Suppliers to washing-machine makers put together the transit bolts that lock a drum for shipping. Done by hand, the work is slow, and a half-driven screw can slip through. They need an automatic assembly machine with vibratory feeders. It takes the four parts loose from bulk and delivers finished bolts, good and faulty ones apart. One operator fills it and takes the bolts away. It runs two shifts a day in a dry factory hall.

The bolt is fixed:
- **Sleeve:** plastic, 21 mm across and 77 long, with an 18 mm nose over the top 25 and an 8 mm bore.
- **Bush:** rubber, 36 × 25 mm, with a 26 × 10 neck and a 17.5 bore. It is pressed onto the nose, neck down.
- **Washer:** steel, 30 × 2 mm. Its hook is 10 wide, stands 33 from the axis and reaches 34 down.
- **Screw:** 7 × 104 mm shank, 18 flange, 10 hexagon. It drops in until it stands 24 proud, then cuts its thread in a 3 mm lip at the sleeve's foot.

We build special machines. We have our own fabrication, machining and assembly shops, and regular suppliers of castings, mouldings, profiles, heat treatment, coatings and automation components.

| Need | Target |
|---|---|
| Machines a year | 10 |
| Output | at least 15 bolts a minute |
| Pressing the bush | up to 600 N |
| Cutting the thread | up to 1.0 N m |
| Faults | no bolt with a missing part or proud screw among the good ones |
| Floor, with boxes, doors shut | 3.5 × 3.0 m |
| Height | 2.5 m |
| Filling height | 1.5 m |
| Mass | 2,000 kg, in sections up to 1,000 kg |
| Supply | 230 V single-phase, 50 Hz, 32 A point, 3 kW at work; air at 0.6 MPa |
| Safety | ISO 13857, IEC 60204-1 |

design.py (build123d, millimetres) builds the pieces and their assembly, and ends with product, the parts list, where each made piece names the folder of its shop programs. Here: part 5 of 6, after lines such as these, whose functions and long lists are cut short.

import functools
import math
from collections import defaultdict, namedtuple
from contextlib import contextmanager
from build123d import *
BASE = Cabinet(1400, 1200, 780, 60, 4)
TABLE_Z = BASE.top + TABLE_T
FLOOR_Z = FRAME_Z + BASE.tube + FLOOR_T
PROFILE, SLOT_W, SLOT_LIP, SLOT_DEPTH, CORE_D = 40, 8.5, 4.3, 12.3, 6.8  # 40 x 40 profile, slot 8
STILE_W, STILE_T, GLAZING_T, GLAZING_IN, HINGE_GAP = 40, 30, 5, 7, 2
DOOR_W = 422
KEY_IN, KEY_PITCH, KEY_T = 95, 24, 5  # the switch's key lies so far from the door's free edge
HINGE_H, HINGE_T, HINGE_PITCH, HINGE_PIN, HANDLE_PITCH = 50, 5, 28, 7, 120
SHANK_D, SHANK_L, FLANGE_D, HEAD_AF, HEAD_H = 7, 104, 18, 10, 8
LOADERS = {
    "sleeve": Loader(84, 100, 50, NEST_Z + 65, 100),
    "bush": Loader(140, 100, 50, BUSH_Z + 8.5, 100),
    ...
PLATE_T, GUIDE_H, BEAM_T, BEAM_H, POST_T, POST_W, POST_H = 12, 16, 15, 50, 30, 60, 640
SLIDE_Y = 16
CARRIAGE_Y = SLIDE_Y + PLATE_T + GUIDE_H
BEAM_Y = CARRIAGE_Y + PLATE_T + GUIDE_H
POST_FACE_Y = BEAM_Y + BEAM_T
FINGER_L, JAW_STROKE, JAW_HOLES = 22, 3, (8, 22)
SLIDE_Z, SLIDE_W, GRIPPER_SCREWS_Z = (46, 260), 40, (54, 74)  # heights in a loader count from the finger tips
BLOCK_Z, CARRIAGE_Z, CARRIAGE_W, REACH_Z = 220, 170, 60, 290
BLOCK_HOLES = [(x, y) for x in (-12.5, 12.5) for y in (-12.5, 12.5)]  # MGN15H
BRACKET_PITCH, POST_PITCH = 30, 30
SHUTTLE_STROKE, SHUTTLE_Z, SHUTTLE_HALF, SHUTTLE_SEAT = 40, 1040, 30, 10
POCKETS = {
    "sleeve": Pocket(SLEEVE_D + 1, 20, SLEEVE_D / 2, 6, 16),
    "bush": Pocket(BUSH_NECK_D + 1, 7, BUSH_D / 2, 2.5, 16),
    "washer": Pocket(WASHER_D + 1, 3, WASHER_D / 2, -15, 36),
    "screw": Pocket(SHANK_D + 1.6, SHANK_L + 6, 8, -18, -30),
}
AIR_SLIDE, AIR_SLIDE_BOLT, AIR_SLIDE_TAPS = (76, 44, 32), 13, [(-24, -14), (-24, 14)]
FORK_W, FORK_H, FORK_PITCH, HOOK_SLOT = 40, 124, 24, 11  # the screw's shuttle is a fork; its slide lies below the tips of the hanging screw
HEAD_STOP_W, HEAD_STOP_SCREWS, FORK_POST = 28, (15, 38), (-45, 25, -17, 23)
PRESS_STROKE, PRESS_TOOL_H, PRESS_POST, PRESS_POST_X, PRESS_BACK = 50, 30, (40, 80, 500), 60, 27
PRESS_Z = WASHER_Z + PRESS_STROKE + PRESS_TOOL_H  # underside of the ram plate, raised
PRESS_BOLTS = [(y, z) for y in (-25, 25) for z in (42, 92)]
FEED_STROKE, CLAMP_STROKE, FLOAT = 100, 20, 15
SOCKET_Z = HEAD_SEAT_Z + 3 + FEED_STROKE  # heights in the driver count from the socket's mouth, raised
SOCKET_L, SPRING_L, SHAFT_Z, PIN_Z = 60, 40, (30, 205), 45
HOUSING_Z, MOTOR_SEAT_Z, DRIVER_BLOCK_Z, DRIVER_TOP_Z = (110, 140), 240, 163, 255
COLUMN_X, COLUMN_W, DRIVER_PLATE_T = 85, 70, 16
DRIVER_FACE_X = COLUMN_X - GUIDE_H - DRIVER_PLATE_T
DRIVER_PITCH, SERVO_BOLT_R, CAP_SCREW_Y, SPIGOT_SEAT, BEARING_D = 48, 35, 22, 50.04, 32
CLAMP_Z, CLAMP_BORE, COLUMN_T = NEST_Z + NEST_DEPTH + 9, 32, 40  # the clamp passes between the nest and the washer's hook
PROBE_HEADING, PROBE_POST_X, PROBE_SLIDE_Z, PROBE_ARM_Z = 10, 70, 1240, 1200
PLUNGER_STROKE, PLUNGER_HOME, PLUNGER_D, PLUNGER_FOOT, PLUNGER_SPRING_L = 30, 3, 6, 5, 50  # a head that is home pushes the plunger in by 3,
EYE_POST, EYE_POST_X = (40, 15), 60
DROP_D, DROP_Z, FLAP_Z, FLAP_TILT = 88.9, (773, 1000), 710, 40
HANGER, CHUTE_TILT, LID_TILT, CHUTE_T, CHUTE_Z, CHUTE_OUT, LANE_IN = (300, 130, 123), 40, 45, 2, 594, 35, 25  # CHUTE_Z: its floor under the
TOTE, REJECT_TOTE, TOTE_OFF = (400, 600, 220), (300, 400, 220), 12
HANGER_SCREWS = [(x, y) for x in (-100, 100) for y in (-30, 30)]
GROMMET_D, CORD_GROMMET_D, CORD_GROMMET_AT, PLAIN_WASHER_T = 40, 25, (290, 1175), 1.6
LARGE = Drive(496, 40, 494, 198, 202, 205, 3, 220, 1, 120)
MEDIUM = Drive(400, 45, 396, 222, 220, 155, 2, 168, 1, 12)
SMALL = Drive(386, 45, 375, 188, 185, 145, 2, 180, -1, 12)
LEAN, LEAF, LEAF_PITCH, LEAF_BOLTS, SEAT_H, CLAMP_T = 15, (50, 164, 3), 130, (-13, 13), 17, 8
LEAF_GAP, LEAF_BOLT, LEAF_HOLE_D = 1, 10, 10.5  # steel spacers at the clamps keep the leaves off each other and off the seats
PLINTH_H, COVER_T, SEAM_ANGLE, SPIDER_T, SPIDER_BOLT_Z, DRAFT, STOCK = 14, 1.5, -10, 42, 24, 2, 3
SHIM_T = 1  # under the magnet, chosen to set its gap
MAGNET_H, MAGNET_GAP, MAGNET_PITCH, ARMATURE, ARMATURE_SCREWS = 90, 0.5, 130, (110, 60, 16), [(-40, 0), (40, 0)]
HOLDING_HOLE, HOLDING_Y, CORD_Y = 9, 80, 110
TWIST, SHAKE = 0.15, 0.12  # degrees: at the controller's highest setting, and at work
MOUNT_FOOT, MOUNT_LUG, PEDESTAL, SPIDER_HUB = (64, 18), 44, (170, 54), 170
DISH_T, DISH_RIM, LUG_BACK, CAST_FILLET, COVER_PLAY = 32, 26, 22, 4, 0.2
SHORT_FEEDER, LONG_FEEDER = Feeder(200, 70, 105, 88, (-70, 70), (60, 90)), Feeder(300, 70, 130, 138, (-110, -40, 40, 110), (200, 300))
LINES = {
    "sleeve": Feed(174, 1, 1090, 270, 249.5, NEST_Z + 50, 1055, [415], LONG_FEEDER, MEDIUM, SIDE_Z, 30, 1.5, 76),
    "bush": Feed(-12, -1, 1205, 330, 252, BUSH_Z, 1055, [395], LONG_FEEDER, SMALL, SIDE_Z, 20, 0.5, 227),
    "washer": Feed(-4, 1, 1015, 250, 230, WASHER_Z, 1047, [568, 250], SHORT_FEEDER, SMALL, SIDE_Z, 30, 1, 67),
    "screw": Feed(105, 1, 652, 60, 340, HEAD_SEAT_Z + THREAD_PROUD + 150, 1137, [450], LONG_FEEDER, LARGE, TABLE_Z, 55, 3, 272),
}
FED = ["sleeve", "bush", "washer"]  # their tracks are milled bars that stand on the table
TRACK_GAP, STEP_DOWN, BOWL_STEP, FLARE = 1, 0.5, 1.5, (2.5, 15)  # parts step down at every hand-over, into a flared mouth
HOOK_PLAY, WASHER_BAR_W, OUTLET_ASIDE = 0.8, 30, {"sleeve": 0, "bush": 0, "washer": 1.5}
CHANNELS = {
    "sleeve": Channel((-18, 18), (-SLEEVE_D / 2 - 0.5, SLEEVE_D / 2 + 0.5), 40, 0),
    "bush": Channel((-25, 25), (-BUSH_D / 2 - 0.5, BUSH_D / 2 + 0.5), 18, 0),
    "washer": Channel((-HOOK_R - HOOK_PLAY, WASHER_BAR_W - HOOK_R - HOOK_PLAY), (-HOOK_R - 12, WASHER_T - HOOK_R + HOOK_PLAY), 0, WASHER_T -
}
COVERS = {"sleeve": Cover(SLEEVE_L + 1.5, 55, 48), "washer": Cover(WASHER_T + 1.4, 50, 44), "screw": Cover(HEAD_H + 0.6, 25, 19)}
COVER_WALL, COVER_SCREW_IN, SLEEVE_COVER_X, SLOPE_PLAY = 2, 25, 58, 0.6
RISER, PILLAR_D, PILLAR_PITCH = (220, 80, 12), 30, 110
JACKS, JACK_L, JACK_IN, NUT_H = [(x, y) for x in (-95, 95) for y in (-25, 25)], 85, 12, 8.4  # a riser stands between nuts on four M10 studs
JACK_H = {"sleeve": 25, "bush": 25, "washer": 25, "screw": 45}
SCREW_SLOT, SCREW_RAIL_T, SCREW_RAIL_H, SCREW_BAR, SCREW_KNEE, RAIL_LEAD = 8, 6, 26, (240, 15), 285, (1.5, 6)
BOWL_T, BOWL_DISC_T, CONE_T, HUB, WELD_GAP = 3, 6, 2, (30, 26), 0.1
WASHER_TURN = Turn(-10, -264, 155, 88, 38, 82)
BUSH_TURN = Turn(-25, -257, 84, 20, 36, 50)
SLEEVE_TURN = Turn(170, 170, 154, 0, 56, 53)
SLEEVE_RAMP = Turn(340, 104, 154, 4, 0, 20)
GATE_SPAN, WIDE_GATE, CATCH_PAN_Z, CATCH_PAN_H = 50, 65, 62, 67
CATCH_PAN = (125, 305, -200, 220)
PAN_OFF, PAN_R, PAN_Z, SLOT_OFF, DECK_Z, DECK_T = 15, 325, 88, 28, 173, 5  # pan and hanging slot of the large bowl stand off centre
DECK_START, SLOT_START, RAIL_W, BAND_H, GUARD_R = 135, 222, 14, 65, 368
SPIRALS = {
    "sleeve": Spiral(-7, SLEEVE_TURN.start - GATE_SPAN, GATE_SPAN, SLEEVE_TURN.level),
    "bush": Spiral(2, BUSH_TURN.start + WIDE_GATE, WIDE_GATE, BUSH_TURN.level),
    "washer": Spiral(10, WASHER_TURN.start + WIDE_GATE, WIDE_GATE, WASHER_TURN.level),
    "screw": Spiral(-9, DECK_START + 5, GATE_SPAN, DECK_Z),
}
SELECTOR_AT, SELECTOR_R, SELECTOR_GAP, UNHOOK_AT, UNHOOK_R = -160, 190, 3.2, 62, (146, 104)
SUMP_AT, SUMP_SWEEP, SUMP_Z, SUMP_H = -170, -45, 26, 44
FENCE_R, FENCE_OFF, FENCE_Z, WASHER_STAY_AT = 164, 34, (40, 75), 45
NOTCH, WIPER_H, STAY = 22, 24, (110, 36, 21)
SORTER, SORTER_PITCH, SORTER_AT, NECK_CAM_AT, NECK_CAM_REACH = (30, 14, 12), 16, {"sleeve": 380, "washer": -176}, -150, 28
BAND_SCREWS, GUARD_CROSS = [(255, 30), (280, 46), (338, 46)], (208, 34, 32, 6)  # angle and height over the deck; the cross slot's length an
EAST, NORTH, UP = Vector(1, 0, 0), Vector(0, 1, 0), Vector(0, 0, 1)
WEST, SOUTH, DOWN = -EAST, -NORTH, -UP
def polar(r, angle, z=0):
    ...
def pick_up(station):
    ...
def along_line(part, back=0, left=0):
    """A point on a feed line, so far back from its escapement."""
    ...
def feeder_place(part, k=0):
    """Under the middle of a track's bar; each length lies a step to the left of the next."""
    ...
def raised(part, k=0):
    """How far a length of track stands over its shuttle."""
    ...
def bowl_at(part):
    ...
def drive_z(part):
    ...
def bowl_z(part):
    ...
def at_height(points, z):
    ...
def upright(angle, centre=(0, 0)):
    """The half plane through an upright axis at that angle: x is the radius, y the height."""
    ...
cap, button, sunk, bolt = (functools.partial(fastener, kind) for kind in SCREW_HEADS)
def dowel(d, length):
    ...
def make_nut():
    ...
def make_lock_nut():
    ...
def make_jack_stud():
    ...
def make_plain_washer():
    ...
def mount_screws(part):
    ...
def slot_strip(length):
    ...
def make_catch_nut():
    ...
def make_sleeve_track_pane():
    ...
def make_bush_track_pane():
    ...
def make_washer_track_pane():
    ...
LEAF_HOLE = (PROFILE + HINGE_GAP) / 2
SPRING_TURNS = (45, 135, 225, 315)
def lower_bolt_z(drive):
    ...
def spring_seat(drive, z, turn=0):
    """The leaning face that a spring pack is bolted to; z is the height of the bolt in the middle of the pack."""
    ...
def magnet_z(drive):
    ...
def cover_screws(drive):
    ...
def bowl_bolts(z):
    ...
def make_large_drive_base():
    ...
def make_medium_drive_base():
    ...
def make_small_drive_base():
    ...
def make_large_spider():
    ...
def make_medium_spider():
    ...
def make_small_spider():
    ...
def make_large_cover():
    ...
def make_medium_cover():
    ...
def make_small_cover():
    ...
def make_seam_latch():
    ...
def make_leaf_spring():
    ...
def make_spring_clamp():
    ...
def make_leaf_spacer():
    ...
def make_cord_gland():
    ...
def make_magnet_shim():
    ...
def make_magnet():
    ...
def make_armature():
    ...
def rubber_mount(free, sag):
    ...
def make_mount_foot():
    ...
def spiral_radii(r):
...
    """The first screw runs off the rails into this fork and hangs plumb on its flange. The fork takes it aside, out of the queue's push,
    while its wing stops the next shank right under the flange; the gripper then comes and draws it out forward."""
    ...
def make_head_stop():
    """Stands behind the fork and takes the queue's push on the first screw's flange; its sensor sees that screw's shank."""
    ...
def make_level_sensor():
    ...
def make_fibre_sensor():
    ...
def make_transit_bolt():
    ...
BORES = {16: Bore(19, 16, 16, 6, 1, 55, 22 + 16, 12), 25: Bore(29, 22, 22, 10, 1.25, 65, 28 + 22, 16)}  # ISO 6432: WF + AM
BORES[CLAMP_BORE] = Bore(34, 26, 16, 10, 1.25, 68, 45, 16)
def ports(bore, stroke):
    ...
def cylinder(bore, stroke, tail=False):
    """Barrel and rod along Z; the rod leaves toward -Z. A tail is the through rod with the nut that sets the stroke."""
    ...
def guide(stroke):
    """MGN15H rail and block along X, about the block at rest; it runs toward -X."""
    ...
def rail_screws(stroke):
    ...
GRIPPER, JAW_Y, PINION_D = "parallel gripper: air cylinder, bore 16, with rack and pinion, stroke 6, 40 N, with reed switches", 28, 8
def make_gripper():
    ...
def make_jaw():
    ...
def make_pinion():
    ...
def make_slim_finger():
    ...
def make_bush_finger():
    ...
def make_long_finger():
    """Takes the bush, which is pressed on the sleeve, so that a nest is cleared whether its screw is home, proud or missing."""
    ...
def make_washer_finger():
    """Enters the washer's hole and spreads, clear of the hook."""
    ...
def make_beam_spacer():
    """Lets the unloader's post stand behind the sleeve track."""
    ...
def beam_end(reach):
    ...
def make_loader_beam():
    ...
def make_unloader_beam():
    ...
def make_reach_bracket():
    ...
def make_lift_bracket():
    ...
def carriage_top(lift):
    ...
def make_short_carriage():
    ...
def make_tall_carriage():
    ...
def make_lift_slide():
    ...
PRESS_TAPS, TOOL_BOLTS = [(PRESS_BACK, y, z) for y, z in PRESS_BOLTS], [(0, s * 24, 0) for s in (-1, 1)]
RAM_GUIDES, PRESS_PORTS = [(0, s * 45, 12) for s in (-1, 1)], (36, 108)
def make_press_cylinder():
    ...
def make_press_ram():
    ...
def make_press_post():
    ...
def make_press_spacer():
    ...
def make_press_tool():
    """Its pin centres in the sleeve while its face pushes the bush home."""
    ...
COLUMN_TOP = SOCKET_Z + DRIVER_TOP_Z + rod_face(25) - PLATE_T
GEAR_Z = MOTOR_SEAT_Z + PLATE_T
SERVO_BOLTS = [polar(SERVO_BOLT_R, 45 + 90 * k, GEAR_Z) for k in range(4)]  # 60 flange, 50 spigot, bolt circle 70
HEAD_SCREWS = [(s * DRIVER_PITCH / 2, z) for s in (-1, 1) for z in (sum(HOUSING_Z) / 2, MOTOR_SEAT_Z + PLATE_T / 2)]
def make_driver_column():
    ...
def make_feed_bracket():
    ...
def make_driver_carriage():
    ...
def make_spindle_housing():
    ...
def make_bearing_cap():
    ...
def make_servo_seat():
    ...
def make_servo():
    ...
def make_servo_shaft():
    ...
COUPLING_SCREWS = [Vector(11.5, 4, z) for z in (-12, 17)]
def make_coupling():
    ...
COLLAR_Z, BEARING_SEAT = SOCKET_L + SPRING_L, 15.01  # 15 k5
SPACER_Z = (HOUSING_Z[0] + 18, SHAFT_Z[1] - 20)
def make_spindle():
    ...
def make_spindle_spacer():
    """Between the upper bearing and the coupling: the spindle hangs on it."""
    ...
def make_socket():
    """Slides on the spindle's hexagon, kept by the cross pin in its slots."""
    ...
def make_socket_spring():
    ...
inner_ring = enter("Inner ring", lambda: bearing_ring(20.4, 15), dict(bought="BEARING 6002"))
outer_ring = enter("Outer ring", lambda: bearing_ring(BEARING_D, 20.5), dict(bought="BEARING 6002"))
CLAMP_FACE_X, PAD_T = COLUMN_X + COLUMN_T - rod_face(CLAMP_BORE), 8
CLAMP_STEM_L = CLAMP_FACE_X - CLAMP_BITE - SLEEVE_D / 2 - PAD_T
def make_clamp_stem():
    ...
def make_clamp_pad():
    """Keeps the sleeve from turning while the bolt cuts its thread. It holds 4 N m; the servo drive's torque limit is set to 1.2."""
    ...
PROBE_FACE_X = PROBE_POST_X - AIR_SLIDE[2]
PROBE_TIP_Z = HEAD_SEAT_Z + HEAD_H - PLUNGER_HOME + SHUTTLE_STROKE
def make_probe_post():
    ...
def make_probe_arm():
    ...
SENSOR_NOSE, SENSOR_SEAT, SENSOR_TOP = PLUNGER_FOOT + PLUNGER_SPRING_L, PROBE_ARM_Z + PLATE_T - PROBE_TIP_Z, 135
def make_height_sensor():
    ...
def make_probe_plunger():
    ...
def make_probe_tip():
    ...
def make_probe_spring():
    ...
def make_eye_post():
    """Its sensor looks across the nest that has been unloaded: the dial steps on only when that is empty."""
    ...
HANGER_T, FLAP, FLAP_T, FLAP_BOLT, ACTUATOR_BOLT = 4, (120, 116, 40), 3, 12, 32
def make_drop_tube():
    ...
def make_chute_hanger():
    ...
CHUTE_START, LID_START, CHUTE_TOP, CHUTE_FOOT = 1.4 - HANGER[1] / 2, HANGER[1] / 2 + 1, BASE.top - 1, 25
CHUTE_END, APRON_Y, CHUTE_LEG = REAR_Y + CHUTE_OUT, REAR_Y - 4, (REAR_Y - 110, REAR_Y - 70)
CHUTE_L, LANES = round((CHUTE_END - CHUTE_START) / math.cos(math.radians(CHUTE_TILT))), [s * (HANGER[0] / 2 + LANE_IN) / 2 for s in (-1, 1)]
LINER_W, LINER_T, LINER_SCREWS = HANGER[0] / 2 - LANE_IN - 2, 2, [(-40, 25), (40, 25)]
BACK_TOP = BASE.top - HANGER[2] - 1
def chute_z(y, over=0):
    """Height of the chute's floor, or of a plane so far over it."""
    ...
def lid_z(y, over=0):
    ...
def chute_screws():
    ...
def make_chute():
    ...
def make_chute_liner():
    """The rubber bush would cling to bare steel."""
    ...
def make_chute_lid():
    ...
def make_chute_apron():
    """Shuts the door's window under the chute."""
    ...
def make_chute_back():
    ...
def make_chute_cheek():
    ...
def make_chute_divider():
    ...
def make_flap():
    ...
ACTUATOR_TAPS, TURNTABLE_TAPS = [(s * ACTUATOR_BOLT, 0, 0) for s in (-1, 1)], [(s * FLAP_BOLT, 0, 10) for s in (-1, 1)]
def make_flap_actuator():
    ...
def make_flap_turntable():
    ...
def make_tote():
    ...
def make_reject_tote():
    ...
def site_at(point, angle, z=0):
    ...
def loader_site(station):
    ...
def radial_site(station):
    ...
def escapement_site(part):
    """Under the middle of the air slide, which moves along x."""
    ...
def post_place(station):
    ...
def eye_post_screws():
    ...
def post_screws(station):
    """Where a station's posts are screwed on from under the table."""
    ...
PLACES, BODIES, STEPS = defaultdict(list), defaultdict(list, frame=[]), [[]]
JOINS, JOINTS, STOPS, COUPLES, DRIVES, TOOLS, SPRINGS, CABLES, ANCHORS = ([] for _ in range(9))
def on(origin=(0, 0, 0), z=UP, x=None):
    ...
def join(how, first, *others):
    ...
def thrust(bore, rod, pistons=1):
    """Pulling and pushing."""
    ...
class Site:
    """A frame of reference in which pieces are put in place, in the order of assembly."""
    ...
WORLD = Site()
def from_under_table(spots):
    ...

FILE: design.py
def fit_guide(site, stroke, place, carrier, moves):
    on_guide = site.at(place)
    on_guide.unit(*guide(stroke), Location(), UP, 30, carrier, moves)
    on_guide.screws(cap(3, 12), [(x, 0, 6.5) for x in rail_screws(stroke)], UP, carrier)


def fit_cylinder(site, name, bore, stroke, place, carrier, speed, tail=False, **more):
    on_nose = site.at(place)
    pair = on_nose.unit(*cylinder(bore, stroke, tail), Location(), UP, BORES[bore].tip + 13, carrier, name)
    pull, push = thrust(bore, BORES[bore].rod)
    on_nose.air_axis(name, carrier, (0, 0, 0), DOWN, stroke, pair, (pull, pull if tail else push), speed, **more)
    on_nose.ends(name, "air", ports(bore, stroke), EAST, carrier)
    on_nose.ends(name, "signal", [(BORES[bore].barrel / 2 + 6, 0, 25)], EAST, carrier)


def build_loader(station):
    l, site = LOADERS[station], Site(loader_site(station))
    reach, lift, grip, pinion, jaw = (f"{station} {axis}" for axis in ("reach", "lift", "grip", "pinion", "second jaw"))
    x, z, up = l.reach, l.tip + REACH_Z, l.tip + l.lift
    flat = lambda u, y, height: on((u, y, height), SOUTH, EAST)
    if l.spacer:
        site.put(make_beam_spacer, flat(l.post, POST_FACE_Y + l.spacer, z))
    with site.group(UP, 500):
        site.put(make_unloader_beam if station == "unload" else make_loader_beam, flat(0, POST_FACE_Y, z), SOUTH)
        fit_guide(site, l.reach, flat(x, BEAM_Y, z), "frame", reach)
        site.put(make_short_carriage if l.lift == 50 else make_tall_carriage, flat(x, CARRIAGE_Y + PLATE_T, l.tip), SOUTH, 30, reach)
        site.screws(cap(3, 12), [(x + u, CARRIAGE_Y + 3.5, z + v) for u, v in BLOCK_HOLES], SOUTH, reach, 25)
        end, mid = beam_end(l.reach), CARRIAGE_Y + PLATE_T / 2
        site.put(make_reach_bracket, on((end, mid, z), EAST, DOWN), EAST, 30)
        site.screws(cap(5, 20), [(end + PLATE_T, BEAM_Y + BEAM_T / 2, z + s * BRACKET_PITCH / 2) for s in (-1, 1)], EAST)
        fit_cylinder(site, reach, 16, l.reach, on((end + PLATE_T, mid, z), EAST, UP), "frame", 300)
        fit_guide(site, l.lift, on((x, CARRIAGE_Y, up + BLOCK_Z), SOUTH, UP), reach, lift)
        head = site.at((x, 0, up))
        hand = head.at(Rot(0, 0, -90 * (station == "unload")))  # the unloader's jaws close across the washer's hook
        with site.group(SOUTH, 60):
            head.put(make_lift_slide, flat(0, SLIDE_Y + PLATE_T, 0), body=lift)
            inside = [hand.copy(make_jaw, body=grip), hand.copy(make_pinion, body=pinion), hand.copy(make_jaw, Rot(0, 0, 180), jaw)]
            body, first, wheel, second = head.step([hand.copy(make_gripper, body=lift), *inside], SOUTH, 40)
            head.screws(cap(4, 20), [(0, SLIDE_Y + PLATE_T, h) for h in GRIPPER_SCREWS_Z], NORTH, lift)
            finger, on_bush = {"bush": make_bush_finger, "washer": make_washer_finger, "unload": make_long_finger}.get(station, make_slim_finger), station in ("bush", "unload")
            for side, mover in ((hand, grip), (hand.at(Rot(0, 0, 180)), jaw)):
                side.put(finger, on(z=EAST) if station == "unload" else Location(), DOWN, 20, mover)
                side.screws((sunk if on_bush else cap)(3, 12), [(0, JAW_HOLES[not on_bush], FINGER_L - 5)], DOWN, mover, 30)
        head.screws(cap(3, 12), [(u, SLIDE_Y + 3.5, BLOCK_Z + v) for u, v in BLOCK_HOLES], SOUTH, lift, 25)
        top = l.tip + carriage_top(l.lift)
        site.put(make_lift_bracket, (x, SLIDE_Y + PLATE_T / 2, top), UP, 30, reach)
        site.screws(cap(5, 20), [(x + s * BRACKET_PITCH / 2, mid, top + PLATE_T) for s in (-1, 1)], UP, reach)
        over_nest = {"after": {reach: l.reach}} if station in ("sleeve", "screw") else {}  # these two draw their part off sideways
        fit_cylinder(site, lift, 16, l.lift, Pos(x, SLIDE_Y + PLATE_T / 2, top + PLATE_T), reach, 300, tail=l.lift == 50, **over_nest)
    spots = [Vector(l.post + s * POST_PITCH / 2, POST_FACE_Y + l.spacer + POST_T, z) for s in (-1, 1)]
    site.screws(make_plain_washer, spots, NORTH)
    site.screws(cap(8, 45 + l.spacer), [spot + NORTH * PLAIN_WASHER_T for spot in spots], NORTH)
    hand.air_axis(grip, lift, (0, 0, FINGER_L), SOUTH, JAW_STROKE, [body, first], (40, 54), 30)
    hand.ends(grip, "air", [(24, 0, h) for h in GRIPPER_SCREWS_Z], EAST, lift)
    hand.ends(grip, "signal", [(12, 0, sum(GRIPPER_SCREWS_Z) / 2)], EAST, lift)
    hand.joint(jaw, "slide", lift, (0, 0, FINGER_L), NORTH, [0, JAW_STROKE])
    hand.joint(pinion, "hinge", lift, (0, 0, FINGER_L + 15), DOWN)
    per_degree = math.pi * PINION_D / 360
    COUPLES.append({"follows": pinion, "drive": grip, "ratio": 1 / per_degree, "between": [wheel, first], "unit": True})
    COUPLES.append({"follows": jaw, "drive": pinion, "ratio": per_degree, "between": [second, wheel], "unit": True})
    TOOLS.append({"on": body, "at": head.point(0, 0, 5), "payload_kg": 0.1})


def build_press():
    site, back = Site(radial_site("press")), PRESS_POST_X + PRESS_POST[0]
    ram = site.at((0, 0, PRESS_Z))
    with site.group(UP, 500):
        WORLD.put(make_press_post, post_place("press"))
        site.put(make_press_spacer, on((PRESS_POST_X, 0, PRESS_Z), WEST, SOUTH), WEST)
        pair = ram.unit(make_press_cylinder, make_press_ram, Location(), WEST, 80, "frame", "press")
        ram.screws(cap(8, 90), [(back, y, z) for y, z in PRESS_BOLTS], EAST)
        tool = ram.put(make_press_tool, way=DOWN, body="press")
        ram.screws(cap(6, 16), [Vector(spot) + DOWN * 8 for spot in TOOL_BOLTS], DOWN, "press")
    from_under_table(post_screws("press")[:-1])
    ram.ends("press", "air", [(0, 60 + 14, z) for z in PRESS_PORTS], NORTH)
    ram.ends("press", "signal", [(0, 60, sum(PRESS_PORTS) / 2)], NORTH)
    ram.air_axis("press", "frame", (0, 0, 0), DOWN, PRESS_STROKE, pair, thrust(40, 16), 150)
    TOOLS.append({"on": tool, "at": ram.point(0, 0, -PRESS_TOOL_H), "payload_kg": 0})

def build_driver():
    site = Site(radial_site("driver"))
    head, feed, z0 = site.at((0, 0, SOCKET_Z)), "driver feed", HOUSING_Z[0]
    back = DRIVER_FACE_X + DRIVER_PLATE_T
    with site.group(UP, 500):
        WORLD.put(make_driver_column, post_place("driver"))
        fit_guide(head, FEED_STROKE, on((COLUMN_X, 0, DRIVER_BLOCK_Z), WEST, UP), "frame", feed)
        with head.group(WEST, 60):
            head.put(make_driver_carriage, on((back, 0, 0), WEST, SOUTH), body=feed)
            head.put(make_servo_seat, way=WEST, body=feed)
            servo = head.unit(make_servo, make_servo_shaft, Location(), UP, 60, feed, "spindle")
            head.screws(cap(5, 20), [v + DOWN * PLATE_T for v in SERVO_BOLTS], DOWN, feed)
            coupling = head.put(make_coupling, (0, 0, SHAFT_Z[1]), DOWN, 40, "spindle")
            with head.group(DOWN, 130):
                housing = head.put(make_spindle_housing, body=feed)
                rings = [head.unit(outer_ring, inner_ring, (0, 0, z0 + z), DOWN, 30, feed, "spindle") for z in (9, 0)]
                head.put(make_bearing_cap, (0, 0, z0 - 4), DOWN, 20, feed)
                head.screws(cap(4, 12), [(0, s * CAP_SCREW_Y, z0 - 4) for s in (-1, 1)], DOWN, feed)
                spindle = head.put(make_spindle, way=DOWN, travel=120, body="spindle")
                head.put(make_spindle_spacer, (0, 0, SPACER_Z[0]), UP, 90, "spindle")
                spring = head.put(make_socket_spring, (0, 0, SOCKET_L), DOWN, 90, "spindle")
                socket = head.put(make_socket, way=DOWN, travel=50, body="socket float")
                pin = head.put(dowel(3, 20), on((0, -10, PIN_Z), NORTH), SOUTH, 30, "spindle")
            head.screws(cap(6, 25), [(back, y, z) for y, z in HEAD_SCREWS], EAST, feed)
            head.screws(cap(4, 12), [v + UP * SHAFT_Z[1] for v in COUPLING_SCREWS], NORTH, "spindle", 30)
        head.screws(cap(3, 16), [(DRIVER_FACE_X + 3.5, y, DRIVER_BLOCK_Z + z) for y, z in BLOCK_HOLES], WEST, feed, 25)
        x = DRIVER_FACE_X + DRIVER_PLATE_T / 2
        site.put(make_feed_bracket, on((x, 0, COLUMN_TOP), UP, SOUTH), UP, 30)
        site.screws(cap(6, 25), [(COLUMN_X + COLUMN_T / 2, s * BRACKET_PITCH / 2, COLUMN_TOP + PLATE_T) for s in (-1, 1)], UP)
        fit_cylinder(site, feed, 25, FEED_STROKE, on((x, 0, COLUMN_TOP + PLATE_T), UP, NORTH), "frame", 200, tail=True)
    from_under_table(post_screws("driver"))
    with site.group(EAST, 110):
        fit_cylinder(site, "sleeve clamp", CLAMP_BORE, CLAMP_STROKE, on((COLUMN_X + COLUMN_T, 0, CLAMP_Z), EAST, NORTH), "frame", 200)
        site.put(make_clamp_stem, on((CLAMP_FACE_X, 0, CLAMP_Z), WEST), WEST, 30, "sleeve clamp")
        site.screws(make_clamp_pad, [(CLAMP_FACE_X - CLAMP_STEM_L, 0, CLAMP_Z)], WEST, "sleeve clamp")
    join("press", spindle, pin, *(inner for _, inner in rings))
    join("clamp", coupling, spindle, servo[1])
    for kind, z in (("servo power", 135), ("encoder", 155)):
        head.ends("spindle", kind, [(0, 44, GEAR_Z + z)], NORTH, feed)
    head.joint("spindle", "hinge", feed, (0, 0, z0), DOWN)
    head.joint("socket float", "slide", "spindle", (0, 0, 0), UP, [0, FLOAT])
    STOPS.extend({"joint": "socket float", "at": end, "between": [socket, pin]} for end in (0, FLOAT))
    SPRINGS.append({"copy": spring, "from": ["socket float", head.point(0, 0, SOCKET_L)], "to": ["spindle", head.point(0, 0, COLLAR_Z)]})
    DRIVES.append({"joint": "spindle", "by": servo, "rated": 3.6, "peak": 10.5, "speed": 6000, "brake": False})
    TOOLS.append({"on": socket, "at": head.point(0, 0, 0), "payload_kg": 0})


def fit_air_slide(site, name, speed=200):
    pair = site.unit(make_air_slide, make_air_slide_table, Location(), UP, 60, "frame", name)
    site.screws(cap(5, 25), at_height(AIR_SLIDE_HOLES, AIR_SLIDE[2] - 15.5), UP, travel=45)
    site.ends(name, "air", [(-AIR_SLIDE[0] / 2 - 12, s * 13, 11) for s in (-1, 1)], WEST)
    site.ends(name, "signal", [(-AIR_SLIDE[0] / 2, 0, 11)], WEST)
    site.air_axis(name, "frame", (0, 0, AIR_SLIDE[2]), EAST, SHUTTLE_STROKE, pair, thrust(12, 6, pistons=2), speed)


def build_probe():
    site, z = Site(radial_site("probe")), PROBE_SLIDE_Z
    with site.group(UP, 500):
        WORLD.put(make_probe_post, post_place("probe"))
        fit_air_slide(site.at(on((PROBE_POST_X, 0, z), WEST, DOWN)), "probe", speed=150)
        site.put(make_probe_arm, on((0, 0, PROBE_ARM_Z), SOUTH, EAST), WEST, 40, "probe")
        site.screws(cap(4, 16), [(PROBE_FACE_X - 10, y, z - x) for x, y in AIR_SLIDE_TAPS], WEST, "probe")
        tip = site.at((0, 0, PROBE_TIP_Z))
        pair = tip.unit(make_height_sensor, make_probe_plunger, Location(), UP, 80, "probe", "probe plunger")
        spring = tip.put(make_probe_spring, (0, 0, PLUNGER_FOOT), DOWN, 60, "probe")
        tip.put(make_probe_tip, way=DOWN, travel=15, body="probe plunger")
    from_under_table(post_screws("probe"))
    tip.ends("height sensor", "signal", [(0, 0, SENSOR_TOP)], UP, "probe")
    tip.joint("probe plunger", "slide", "probe", (0, 0, SENSOR_NOSE), UP, [0, PLUNGER_STROKE])
    STOPS.extend({"joint": "probe plunger", "at": end, "between": pair[::-1]} for end in (0, PLUNGER_STROKE))
    SPRINGS.append({"copy": spring, "from": ["probe plunger", tip.point(0, 0, PLUNGER_FOOT)], "to": ["probe", tip.point(0, 0, SENSOR_NOSE)]})


def build_nest_eye():
    site, back = Site(radial_site("unload")), EYE_POST_X + EYE_POST[1]
    with site.group():
        site.put(make_eye_post, on((back, 0, TABLE_Z), WEST, SOUTH))
        site.screws(make_fibre_sensor, [(back, 0, CLAMP_Z)], EAST)
    from_under_table(eye_post_screws())
    site.ends("nest sensor", "fibre", [(back + 8, 0, CLAMP_Z)], EAST)


def build_chute():
    site, half, t = WORLD.at(pick_up("unload")), HANGER[0] / 2, CHUTE_T
    sloping = lambda y, z, tilt=CHUTE_TILT: Pos(0, y, z) * Rot(-tilt, 0, 0)
    with site.group(UP, [UP * 2, SOUTH * 110, UP * 700]):
        floor = site.put(make_chute, sloping(CHUTE_START, chute_z(CHUTE_START)) * Pos(0, 0, -t))
        for divider in site.several(make_chute_divider, [on((x, 0, 0), EAST, NORTH) for x in (-LANE_IN, LANE_IN - t)]):
            join("weld", divider, floor)
        cheeks = [site.put(make_chute_cheek, on((x, 0, 0), EAST, NORTH), way, 30) for x, way in ((-half - t, WEST), (half, EAST))]
        back = site.put(make_chute_back, on((0, -HANGER[1] / 2, (FLOOR_Z + BACK_TOP) / 2), SOUTH, EAST), SOUTH, 30)
        apron = site.put(make_chute_apron, on((0, APRON_Y + t, 0), SOUTH, EAST), DOWN, 40)
        lid = site.put(make_chute_lid, sloping(LID_START, lid_z(LID_START), LID_TILT))
        for cheek in cheeks:
            join("weld", cheek, floor, back, apron, lid)
        lanes = site.at(sloping(CHUTE_START, chute_z(CHUTE_START)))
        lanes.several(make_chute_liner, [(x, 0, 0) for x in LANES], travel=[UP * 10, NORTH * CHUTE_L])
        spots = [(x + u, y) for x in LANES for u, y in LINER_SCREWS]
        lanes.screws(button(5, 10), at_height(spots, LINER_T), UP)
        lanes.screws(make_nut, at_height(spots, -t), DOWN, travel=[DOWN * 7, NORTH * 40])
    WORLD.screws(cap(6, 16), at_height(chute_screws(), FLOOR_Z + t), UP)


def build_flap():
    site, (_, d, _) = Site(site_at(pick_up("unload"), 180)), HANGER
    axle = site.at(on((0, d / 2, FLAP_Z), SOUTH, WEST))
    tilted = axle.at(Rot(0, 0, FLAP_TILT))
    with site.group(DOWN, 240):
        hanger = site.put(make_chute_hanger, on((0, 0, BASE.top), DOWN, WEST))
        join("weld", site.put(make_drop_tube, (0, 0, DROP_Z[0]), UP, 100), hanger)
        pair = axle.step([axle.copy(make_flap_actuator), tilted.copy(make_flap_turntable, body="flap")], DOWN, 30)
        axle.screws(button(5, 12), [Vector(spot) + UP * HANGER_T for spot in ACTUATOR_TAPS], UP)
        tilted.put(make_flap, on((0, FLAP[2] / 2, 10 + FLAP[1] / 2), SOUTH, EAST), UP, 140, "flap")
        tilted.screws(button(4, 8), [Vector(spot) + UP * FLAP_T for spot in TURNTABLE_TAPS], UP, "flap")
    site.screws(cap(6, 16), at_height(HANGER_SCREWS, BASE.top - HANGER_T), DOWN)
    axle.ends("flap", "air", [(s * 30, 25, -17) for s in (-1, 1)], NORTH)
    axle.ends("flap", "signal", [(0, 25, -17)], NORTH)
    axle.joint("flap", "hinge", "frame", (0, 0, 0), DOWN, [0, 2 * FLAP_TILT])
    DRIVES.append({"joint": "flap", "by": pair, "rated": 1, "peak": 1, "speed": 400, "brake": False})


def set_totes():
    """They stand on the floor behind the cell. The PLC counts 250 bolts into the large one, then calls by the lamp and waits for an empty one."""
    for make, (w, d, _), s in ((make_tote, TOTE, -1), (make_reject_tote, REJECT_TOTE, 1)):
        at, name = Vector(pick_up("unload").X + s * (w / 2 + 1), BASE.d / 2 + TOTE_OFF + d / 2), make.piece.lower()
        WORLD.put(make, at, NORTH, 100, name)
        WORLD.joint(name, "slide", "frame", at, NORTH, [0, 700], loose=True)


def build_escapement(part):
    top, name = FORK_Z if part == "screw" else SHUTTLE_Z, f"{part} escapement"
    site = Site(escapement_site(part))
    seat, deck = site.at((0, 0, top - AIR_SLIDE[2])), site.at((0, 0, top))
    fit_air_slide(seat, name, speed=100 if part == "sleeve" else 200)  # a sleeve stands free on one side
    if part == "screw":
        x = POCKETS[part].x
        with deck.group():
            deck.put(make_fork_foot, body=name)
            deck.put(make_screw_shuttle, on((x, 0, SHUTTLE_SEAT), SOUTH, EAST), body=name)
            deck.screws(sunk(5, 20), [(x + s * FORK_PITCH / 2, 0, 0) for s in (-1, 1)], DOWN, name)
        at, way, carrier = Vector(x, -FLANGE_D / 2 - EYE_WALL, LINES[part].floor - top + POCKETS[part].eye), NORTH, "frame"
    else:
        deck.put({"sleeve": make_sleeve_shuttle, "bush": make_bush_shuttle, "washer": make_washer_shuttle}[part], body=name)
        at, way, carrier = *shuttle_eye(part), name
    deck.screws(cap(4, 16), at_height(AIR_SLIDE_TAPS, SHUTTLE_SEAT), UP, name)
    if part == "screw":
        seat.put(make_head_stop, on((x, 0, 0), WEST, SOUTH), SOUTH, 20)
        seat.screws(cap(6, 25), [(x, -FORK_POST[3] - EYE_WALL, -down) for down in HEAD_STOP_SCREWS], SOUTH)
    deck.screws(make_fibre_sensor, [at], -way, carrier)
    deck.ends(f"{part} sensor", "fibre", [at - way * 8], -way, carrier)


def track_names(part):
    return [f"{part} track", f"{part} end track"][:len(LINES[part].feeders)]


def build_linear_feeders(part):
    f, t, spots = LINES[part].unit, RISER[2], [(s * PILLAR_PITCH / 2, 0) for s in (-1, 1)]
    head, base, bar = (make_long_riser_head, make_long_feeder, make_long_feeder_bar) if f is LONG_FEEDER else (make_riser_head, make_linear_feeder, make_feeder_bar)
    for k, name in enumerate(track_names(part)):
        site = Site(feeder_place(part, k))
        foot, top = TABLE_Z + JACK_H[part] + raised(part, k), LINES[part].under + raised(part, k) - f.h
        site.several(make_jack_stud, at_height(JACKS, TABLE_Z - JACK_IN + JACK_L), UP, 20)
        for z in (TABLE_Z, foot - NUT_H):
            site.several(make_lock_nut, at_height(JACKS, z), UP, JACK_L)
        with site.group(UP, 60):
            site.put(make_riser_foot, on((0, 0, foot + t), DOWN, EAST))
            site.several({"screw": make_tall_pillar, "washer": make_riser_pillar}.get(part, make_short_pillar), at_height(spots, foot + t))
            site.screws(sunk(8, 25), at_height(spots, foot), DOWN)
        site.several(make_lock_nut, at_height(JACKS, foot + t), UP, 30)
        site.put(head, (0, 0, top - t))
        site.screws(sunk(8, 25), at_height(spots, top), UP)
        pair = site.unit(base, bar, (0, 0, top), UP, 60, "frame", name)
        site.screws(cap(6, 30), [(s * f.bolt, 0, top + 20) for s in (-1, 1)], UP)
        side = SOUTH if part in ("sleeve", "bush") else NORTH
        site.ends(f"{part} track", "feeder", [side * f.w / 2 + UP * (top + 50)], side)
        site.joint(name, "slide", "frame", (0, 0, top + f.h), EAST, [-0.4, 0.4])  # the throw rises at 10 degrees
        DRIVES.append({"joint": name, "by": pair, "rated": f.force[0], "peak": f.force[1], "speed": 120, "brake": False})


def fit_cover(site, part, make, body, way, travel):
    """The site lies on the running face, where the cover begins."""
    top, xs = COVERS[part].gap + COVER_WALL, cover_holes(make().bounding_box().size.Z)
    right = (CHANNELS[part].sides[0] if part in FED else -SCREW_SLOT / 2 - SCREW_RAIL_T) - COVER_WALL
    site.put(make, on((0, 0, top), EAST, SOUTH) if part == "sleeve" else on((0, right, top), EAST, DOWN), way, travel, body)
    for s in (1, -1) if part == "sleeve" else (1,):
        site.screws(button(4, 8), [(x, s * right, cover_screw_z(part)) for x in xs], SOUTH * s, body)


def fit_track(part):
    line, h = LINES[part], running_h(part)
    for k, name in reversed(list(enumerate(track_names(part)))):
        site = Site(site_at(along_line(part, length_start(part, k), raised(part, k) - STEP_DOWN), line.heading, line.under + raised(part, k)))
        if part == "screw":
            y = SCREW_SLOT / 2 + SCREW_RAIL_T
            with site.group(WEST, 330):
                site.put(make_screw_rail_bar, (SCREW_BAR_X, 0, 0), body=name)
                site.put(make_far_screw_rail, on((0, y, 0), SOUTH, EAST), NORTH, 20, name)
                site.put(make_near_screw_rail, on((0, -SCREW_SLOT / 2, 0), SOUTH, EAST), SOUTH, 20, name)
                site.screws(cap(5, 20), [(x, -y, SCREW_BAR[1] / 2) for x in SCREW_TIES], SOUTH, name)
                fit_cover(site.at(head_strips()[1]), part, make_head_strip, name, SOUTH, 30)
            site.screws(cap(4, 25), [(x, 0, SCREW_BAR[1]) for x in track_screws(part)], UP, name, 160)
            fit_cover(site.at(head_strips()[0]), part, make_head_strip, name, UP, 30)
        else:
            way, travel = (UP, 60) if k else (WEST, 900)
            site.put({"sleeve": make_sleeve_track, "bush": make_bush_track, "washer": make_washer_track}[part], way=way, travel=travel, body=name)
            screw = cap(4, {"sleeve": 16, "bush": 30, "washer": 50}[part])
            site.screws(screw, [(x, sum(CHANNELS[part].sides) / 2, h - 4.5) for x in track_screws(part, k)], UP, name, 70)
            if part in COVERS:
                fit_cover(site.at((0, 0, h)), part, make_track_strip if part == "washer" else make_sleeve_track_cover, name, way, travel)
    site.screws(make_level_sensor, [level_eye(part)], NORTH, name, 60 if part == "washer" else None)
    site.ends(f"{part} level", "fibre", [level_eye(part) + NORTH * 8], NORTH, name)


def build_drive(part):
    """Every screw in a drive, a bowl or a linear feeder goes in with medium thread-locker."""
    line, drive, bowl = LINES[part], LINES[part].drive, f"{part} bowl"
    site = Site(site_at(bowl_at(part), line.feet, drive_z(part)))
    make_base, make_spider, make_cover = {
        LARGE: (make_large_drive_base, make_large_spider, make_large_cover),
        MEDIUM: (make_medium_drive_base, make_medium_spider, make_medium_cover),
        SMALL: (make_small_drive_base, make_small_spider, make_small_cover),
    }[drive]
    layer, mount_h = LEAF[2] + LEAF_GAP, line.mount - line.sag
    pack, bolt_make = drive.leaves * layer, bolt(LEAF_BOLT, 40 if drive.leaves == 3 else 35)
    with site.group(UP, 100):
        site.put(make_base)
        site.screws(make_cord_gland, [(0, CORD_Y, DISH_T)], UP)
        site.several(rubber_mount(line.mount, line.sag), [polar(drive.foot_r, 90 * k, -mount_h) for k in range(4)], DOWN, 30)
        site.several(make_mount_foot, [Rot(0, 0, 90 * k) * Pos(drive.foot_r, 0, -mount_h - MOUNT_FOOT[1]) for k in range(4)], DOWN, 30)
    WORLD.screws(cap(6, 16 if drive is LARGE else 12), [spot + UP * (line.stand_z + 6) for spot in mount_screws(part)], UP)
    top, pull = site.at(on((0, 0, drive.base_t + drive.height), DOWN, EAST)), UP * (magnet_z(drive) + SHIM_T)
    site.put(make_magnet_shim, (0, 0, magnet_z(drive)))
    pair = site.step([site.copy(make_magnet, pull), top.copy(make_armature, (0, 0, SPIDER_T), bowl)])
    site.screws(cap(8, 25), [pull + Vector(s * MAGNET_PITCH / 2, 0, 8) for s in (-1, 1)], UP, travel=30)
    seats = [site.at(spring_seat(drive, lower_bolt_z(drive), turn).location) for turn in SPRING_TURNS]
    for seat in seats:
        for k in range(drive.leaves):
            seat.put(make_leaf_spacer, (0, 0, k * layer), UP, 20)
            leaf, middle = seat.put(make_leaf_spring, (0, LEAF_PITCH / 2, k * layer + LEAF_GAP), UP, 20), (k + 1) * layer - LEAF[2] / 2
            SPRINGS.append({"copy": leaf, "from": ["frame", seat.point(0, 0, middle)], "to": [bowl, seat.point(0, LEAF_PITCH, middle)]})
        seat.put(make_spring_clamp, (0, 0, pack), UP, 20)
        seat.screws(bolt_make, [(x, 0, pack + CLAMP_T) for x in LEAF_BOLTS], UP)
    top.put(make_spider, way=DOWN, travel=100, body=bowl)
    top.screws(cap(8, 45), at_height(ARMATURE_SCREWS, 9), DOWN, bowl, 60)
    for seat in seats:
        seat.several(make_leaf_spacer, [(0, LEAF_PITCH, (k + 1) * layer) for k in range(drive.leaves)], WEST * drive.hand, 60, bowl)
        seat.put(make_spring_clamp, (0, LEAF_PITCH, LEAF_GAP - CLAMP_T), DOWN, 20, bowl)
        seat.screws(bolt_make, [(x, LEAF_PITCH, LEAF_GAP - CLAMP_T) for x in LEAF_BOLTS], DOWN, bowl, [DOWN * 45, NORTH * 150])
    with site.group(UP, 240):
        cover = site.put(make_cover, (0, 0, drive.base_t))
        if drive is LARGE:
            join("weld", cover, *site.several(make_seam_latch, [(0, 0, drive.base_t + z) for z in (22, drive.cover_h - 24)], polar(1, SEAM_ANGLE), 20))
    for a in cover_screws(drive):
        site.screws(button(5, 10), [polar(drive.cover_d / 2, a, drive.base_t + PLINTH_H / 2)], polar(1, a))
    site.ends(bowl, "feeder", [(0, 42, magnet_z(drive) + 50)], NORTH)
    # The leaning springs also lift the bowl by a tenth of a millimetre as it twists, and the base rocks back on its rubber; the joint is the twist alone
    site.joint(bowl, "hinge", "frame", pull + UP * MAGNET_H, UP, [-TWIST, TWIST])
    DRIVES.append({"joint": bowl, "by": pair, "rated": round(drive.spring_r * 0.2), "peak": round(drive.spring_r * 0.3), "speed": 38, "brake": False})


def fit_upender(site, chute, ramp_end, body):
    half = CHANNELS["sleeve"].flanks[1]
    back = site.put(make_upender_back, on((BOWL_T / 2 + WELD_GAP, WELD_GAP - half, 0), EAST, NORTH), UP, 150, body)
    join("weld", back, chute, ramp_end)
    cheeks = site.several(make_upender_cheek, [on((WELD_GAP, y, 0), SOUTH, EAST) for y in (-half, half + BOWL_T)], UP, 150, body)
    front = site.put(make_upender_front, on((0, half - WELD_GAP, 0), SOUTH, EAST), UP, 100, body)
    for cheek in cheeks:
        join("weld", cheek, chute, back, front)

def build_bowl(part):
    line, body, black = LINES[part], f"{part} bowl", part == "washer"
    site, r, hand = Site(site_at(bowl_at(part), 0, bowl_z(part))), drum_r(part), line.drive.hand

    def weld(make, to, place=Location(), way=UP, travel=260):
        name = site.put(make, place, way, travel, body)
        join("weld", name, *to)
        return name

    def on_edge(radius, angle, z, centre=(0, 0)):
        return upright(angle, centre).location * Pos(radius, z, -BOWL_T / 2)

    def wiper(to, r0, r1, end, height, short=False, centre=(0, 0), way=UP):
        """From the radius r0 downstream to r1, which it reaches at the angle end; height: of what it stands on, by angle."""
        make = ((make_wiper, make_short_wiper), (black_wiper, black_short_wiper))[black][short]
        start = end - hand * math.degrees(math.acos((r0**2 + r1**2 - make().bounding_box().size.X ** 2) / (2 * r0 * r1)))
        a, b = (Vector(*centre) + polar(radius, angle, height(angle)) for radius, angle in ((r0, start), (r1, end)))
        weld(make, [to], on(a, (b - a).cross(UP).normalized(), (b - a).normalized()), way, 40)

    def sorter(to):
        head = site.at(upright(SORTER_AT[part]).location * Pos(track_radii(part)[1] + WELD_GAP, sorter_z(part)) * Rot(0, 90, 0))
        join("weld", head.put(black_sorter_block if black else make_sorter_block, travel=30, body=body), to)
        return head

    inside, gate_end, gate_level = spiral_radii(r)[0] + BOWL_T / 2, SPIRALS[part].gate + hand * (SPIRALS[part].span - 1), lambda angle: SPIRALS[part].level
    bolted = site.at(Rot(0, 0, notch_angle(part)))
    with site.group(UP, 300):
        floor = bolted.put(make_large_bowl_disc if part == "screw" else make_small_bowl_disc, body=body)
        for hub in bolted.several(make_bowl_hub, bowl_bolts(BOWL_DISC_T), body=body):
            join("weld", hub, floor)
        cone = {"screw": make_large_bowl_cone, "washer": black_cone}.get(part, make_small_bowl_cone)
        join("weld", bolted.put(cone, on((0, 0, BOWL_DISC_T + HUB[1]), DOWN), body=body), floor)
        wall = weld({"screw": make_screw_drum, "sleeve": make_sleeve_drum, "bush": make_bush_drum, "washer": make_washer_drum}[part], [floor])
        climb = weld({"screw": make_screw_spiral, "sleeve": make_sleeve_spiral, "bush": make_bush_spiral, "washer": make_washer_spiral}[part], [wall])
        if part == "screw":
            pan = weld(make_pan_floor, [wall])
            for a in range(10, 360, 60):
                weld(make_pan_gusset, [wall, pan], on_edge(r, a, PAN_Z - BOWL_T), polar(1, a), 100)
            pan_wall = weld(make_pan_wall, [pan])
            wiper(pan, PAN_R + 8, r + 2.2, 49, lambda angle: PAN_Z)
            deck = weld(make_hanging_deck, [pan_wall])
            for a in (160, 214):
                weld(make_narrow_gusset, [pan_wall, deck], on_edge(PAN_R, a, DECK_Z - DECK_T, (PAN_OFF, 0)), polar(1, a), 60)
            upper = weld(make_upper_band, [deck])
            weld(make_entry_guard, [deck])
            wiper(deck, inside, r + 4, gate_end - 1, gate_level)
            wiper(deck, BAND_R - 30, BAND_R - BOWL_T / 2, SLOT_START - 4.3, gate_level, centre=SLOT_CENTRE)
            wiper(deck, GUARD_R - 5, RAIL_R - 2, SLOT_START - 0.5, gate_level, centre=SLOT_CENTRE)
            for a in (277, 345, 12):
                weld(make_rail_bridge, [upper, deck], on_edge(BAND_R, a, DECK_Z, SLOT_CENTRE), polar(1, a), 60)
        elif part == "sleeve":
            t, (x0, x1, y0, y1) = SLEEVE_TURN, CATCH_PAN
            trough = weld(make_sleeve_gutter, [wall])
            step = weld(make_sleeve_riser_band, [trough])
            deck = weld(make_sleeve_deck, [step, wall])
            weld(make_sleeve_guard, [deck])
            wiper(deck, inside, track_radii(part)[0] - 2, gate_end, gate_level)
            for a in (178, 250):
                weld(make_track_gusset, [step, deck], on_edge(track_radii(part)[0] - WELD_GAP, a, t.level - BOWL_T), polar(1, a), 80)
                weld(make_narrow_gusset, [wall, trough], on_edge(r, a + 4, t.level - t.step), polar(1, a + 4), 80)
            last = weld(make_sleeve_ramp, [deck], way=polar(1, 30), travel=150)
            head = sorter(weld(make_sleeve_ramp_guard, [last], way=polar(1, 30), travel=150))
            fence = weld(make_ramp_fence, [last])
            for a in (400, 430):
                weld(make_ramp_stay, [wall, fence], on_edge(r, a, level(SLEEVE_RAMP, a) + 2), UP, 220)
            pan = weld(make_catch_pan_floor, [wall], way=polar(1, -23))
            weld(make_catch_pan_wall, [pan], on((x1, (y0 + y1) / 2, CATCH_PAN_Z + CATCH_PAN_H / 2), WEST, NORTH), polar(1, -45), 100)
            wiper(pan, x1 - 6, r + 2.2, 35, lambda angle: CATCH_PAN_Z + BOWL_T)
        else:
            t = WASHER_TURN if black else BUSH_TURN
            if black:
                sump = weld(make_sump_floor, [wall])
                wiper(sump, track_radii(part)[0] - 2, r + 2.2, SUMP_AT + SUMP_SWEEP + 1, lambda angle: SUMP_Z, short=True)
                sump_wall = weld(make_sump_wall, [sump])
                fence = weld(make_hook_fence, [wall])
                weld(make_fence_stay, [wall, fence], upright(FENCE_END + 1).location * Pos(r, FENCE_Z[0]))
                wiper(climb, *UNHOOK_R, UNHOOK_AT, lambda angle: level(climbing(part), angle) - BOWL_T - WIPER_H - 4 * WELD_GAP, short=True, way=-polar(1, UNHOOK_AT + 20))
            trough = weld(make_washer_gutter if black else make_bush_gutter, [wall])
            step = weld(make_washer_riser_band if black else make_bush_riser_band, [trough])
            last = weld(make_washer_outer_track if black else make_bush_outer_track, [step])
            rim = weld(make_washer_guard if black else make_bush_guard, [last])
            top = weld(make_washer_landing if black else make_bush_landing, [wall, last], way=polar(1, t.start + WIDE_GATE / 2), travel=160)
            weld(make_washer_landing_guard if black else make_bush_landing_guard, [top], way=polar(1, t.start + WIDE_GATE / 2), travel=60)
            wiper(top, inside, track_radii(part)[0] - 2, gate_end, gate_level)
            if black:
                join("weld", sump_wall, step)
                wiper(top, WASHER_LANDING_R - 2, track_radii(part)[1] + 2, gate_end, gate_level)
                wiper(rim, track_radii(part)[1] - 1.1, SELECTOR_R, SELECTOR_AT, lambda angle: level(t, angle) + SELECTOR_GAP)
                head = sorter(rim)
            else:
                wiper(trough, gutter_radii(part)[1] - 2, r + 2.2, t.start + t.sweep + 1, lambda angle: level(t, angle) - t.step + BOWL_T + t.fall / 500, short=True)
                weld(make_neck_cam, [rim], Rot(0, 0, NECK_CAM_AT) * Pos(0, 0, level(t, NECK_CAM_AT) + 3))
            for a in (t.start - 12, -100, -166):
                weld(black_track_gusset if black else make_track_gusset, [step, last], on_edge(track_radii(part)[0] - WELD_GAP, a, level(t, a) - BOWL_T - 0.2), polar(1, a), 80)
            for a in (-20, -158) if black else ():
                weld(black_narrow_gusset, [wall, trough], on_edge(r, a, level(t, a) - t.step - 0.2), polar(1, a), 80)
        if part != "screw":
            start = along_line(part, line.run, OUTLET_ASIDE[part]) - bowl_at(part)
            make = {"sleeve": make_sleeve_outlet, "bush": make_bush_outlet, "washer": make_washer_outlet}[part]
            way_out = site.at(site_at(start, line.heading, outlet_z(part)))
            chute = way_out.put(make, way=EAST, travel=100, body=body)
            if black:
                weld(make_washer_stay, [wall, chute], upright(WASHER_STAY_AT).location * Pos(r, 0), DOWN, 60)
            else:
                aside = math.acos((line.r - CHANNELS[part].sides[1] - WELD_GAP) / (r + STAY[0])) + BOWL_T / 2 / (r + STAY[0])
                a = line.heading + hand * (math.degrees(aside) - 90)
                weld(make_outlet_stay, [wall, chute], upright(a).location * Pos(r, max(outlet_z(part), BOWL_DISC_T + 1)), DOWN, 60)
            web_z = max(outlet_z(part) - BOWL_T, BOWL_DISC_T + 1) + BOWL_T / 2  # under the outlet, or beside it where it lies low
            weld(make_outlet_web, [wall, chute], on((0, 0, web_z), UP * hand, polar(1, line.heading - hand * 90)), DOWN, 60)
            if part == "sleeve":
                fit_upender(way_out.at((0, 0, line.floor - line.under)), chute, last, body)
            else:
                join("weld", chute, last)
            if part in COVERS:  # once the bowl is coated
                fit_cover(way_out.at((0 if black else SLEEVE_COVER_X, 0, line.floor - line.under)), part, make_washer_outlet_cover if black else make_sleeve_outlet_cover, body, EAST, 300)
    bolted.screws(bolt(12, 55), bowl_bolts(BOWL_DISC_T + HUB[1] + CONE_T), UP, body)
    if part in SORTER_AT:
        for make, kind, at, out in zip((make_fibre_sensor, make_air_nozzle), ("fibre", "air"), SORTER_TAPS, (8, 14)):
            head.screws(make, [at], UP, body)
            head.ends(f"{part} sorter", kind, [at + UP * out], UP, body)
    if part == "screw":
        for a in (240, 273, 281, 286, 338):
            join("rests", site.put(make_transit_bolt, Vector(*SLOT_CENTRE) + polar(SLOT_R, a, DECK_Z), UP, 120, body), deck)
        for a, z in BAND_SCREWS:
            site.screws(button(5, 10), [Vector(*SLOT_CENTRE) + polar(BAND_R, a, DECK_Z + z)], polar(1, a), body)
            site.screws(make_nut, [Vector(*SLOT_CENTRE) + polar(BAND_R - BOWL_T, a, DECK_Z + z)], -polar(1, a), body, 15)


def fit_profile(face, make, start, along, way, travel, nuts=(), tied=False):
    """A rail or mullion with a connector screw in each end, whose head slides in its neighbour's slot. A tied far end has none."""
    length = make().bounding_box().size.Z
    bar = face.at(on(start, along, SOUTH if along != UP else EAST) * Rot(0, 0, 0 if along == UP else 180))
    with face.group(way, travel):
        bar.put(make)
        for x in nuts:
            face.put(make_catch_nut, on((x, PROFILE, start[2]), EAST, DOWN), EAST, round(start[0] + length - x + 40))
        bar.screws(button(8, 20), [(0, 0, -SLOT_LIP)], DOWN)
        if not tied:
            bar.screws(button(8, 20), [(0, 0, length + SLOT_LIP)], UP)
    return f"{make.piece}-{len(PLACES[make.piece])}"


def fit_strips(face, profile, start, along, spans):
    for low, high in spans:
        place = on(Vector(start) + along * low, along, SOUTH.cross(along))
        join("snap", face.put(slot_strip(high - low), place, SOUTH, 20), profile)


def between_hinges(low, high, door):
    ends = [low, *(z + s * HINGE_H / 2 for z in door.hinges for s in (-1, 1)), high]
    return list(zip(ends[::2], ends[1::2]))


TRACK_PANES = {(1, 1): ("sleeve", make_sleeve_track_pane), (3, -1): ("bush", make_bush_track_pane), (3, 1): ("washer", make_washer_track_pane)}


def key_x(post_x, hand, w=DOOR_W):
    return post_x + hand * (LEAF_HOLE + HINGE_GAP / 2 + w - KEY_IN)
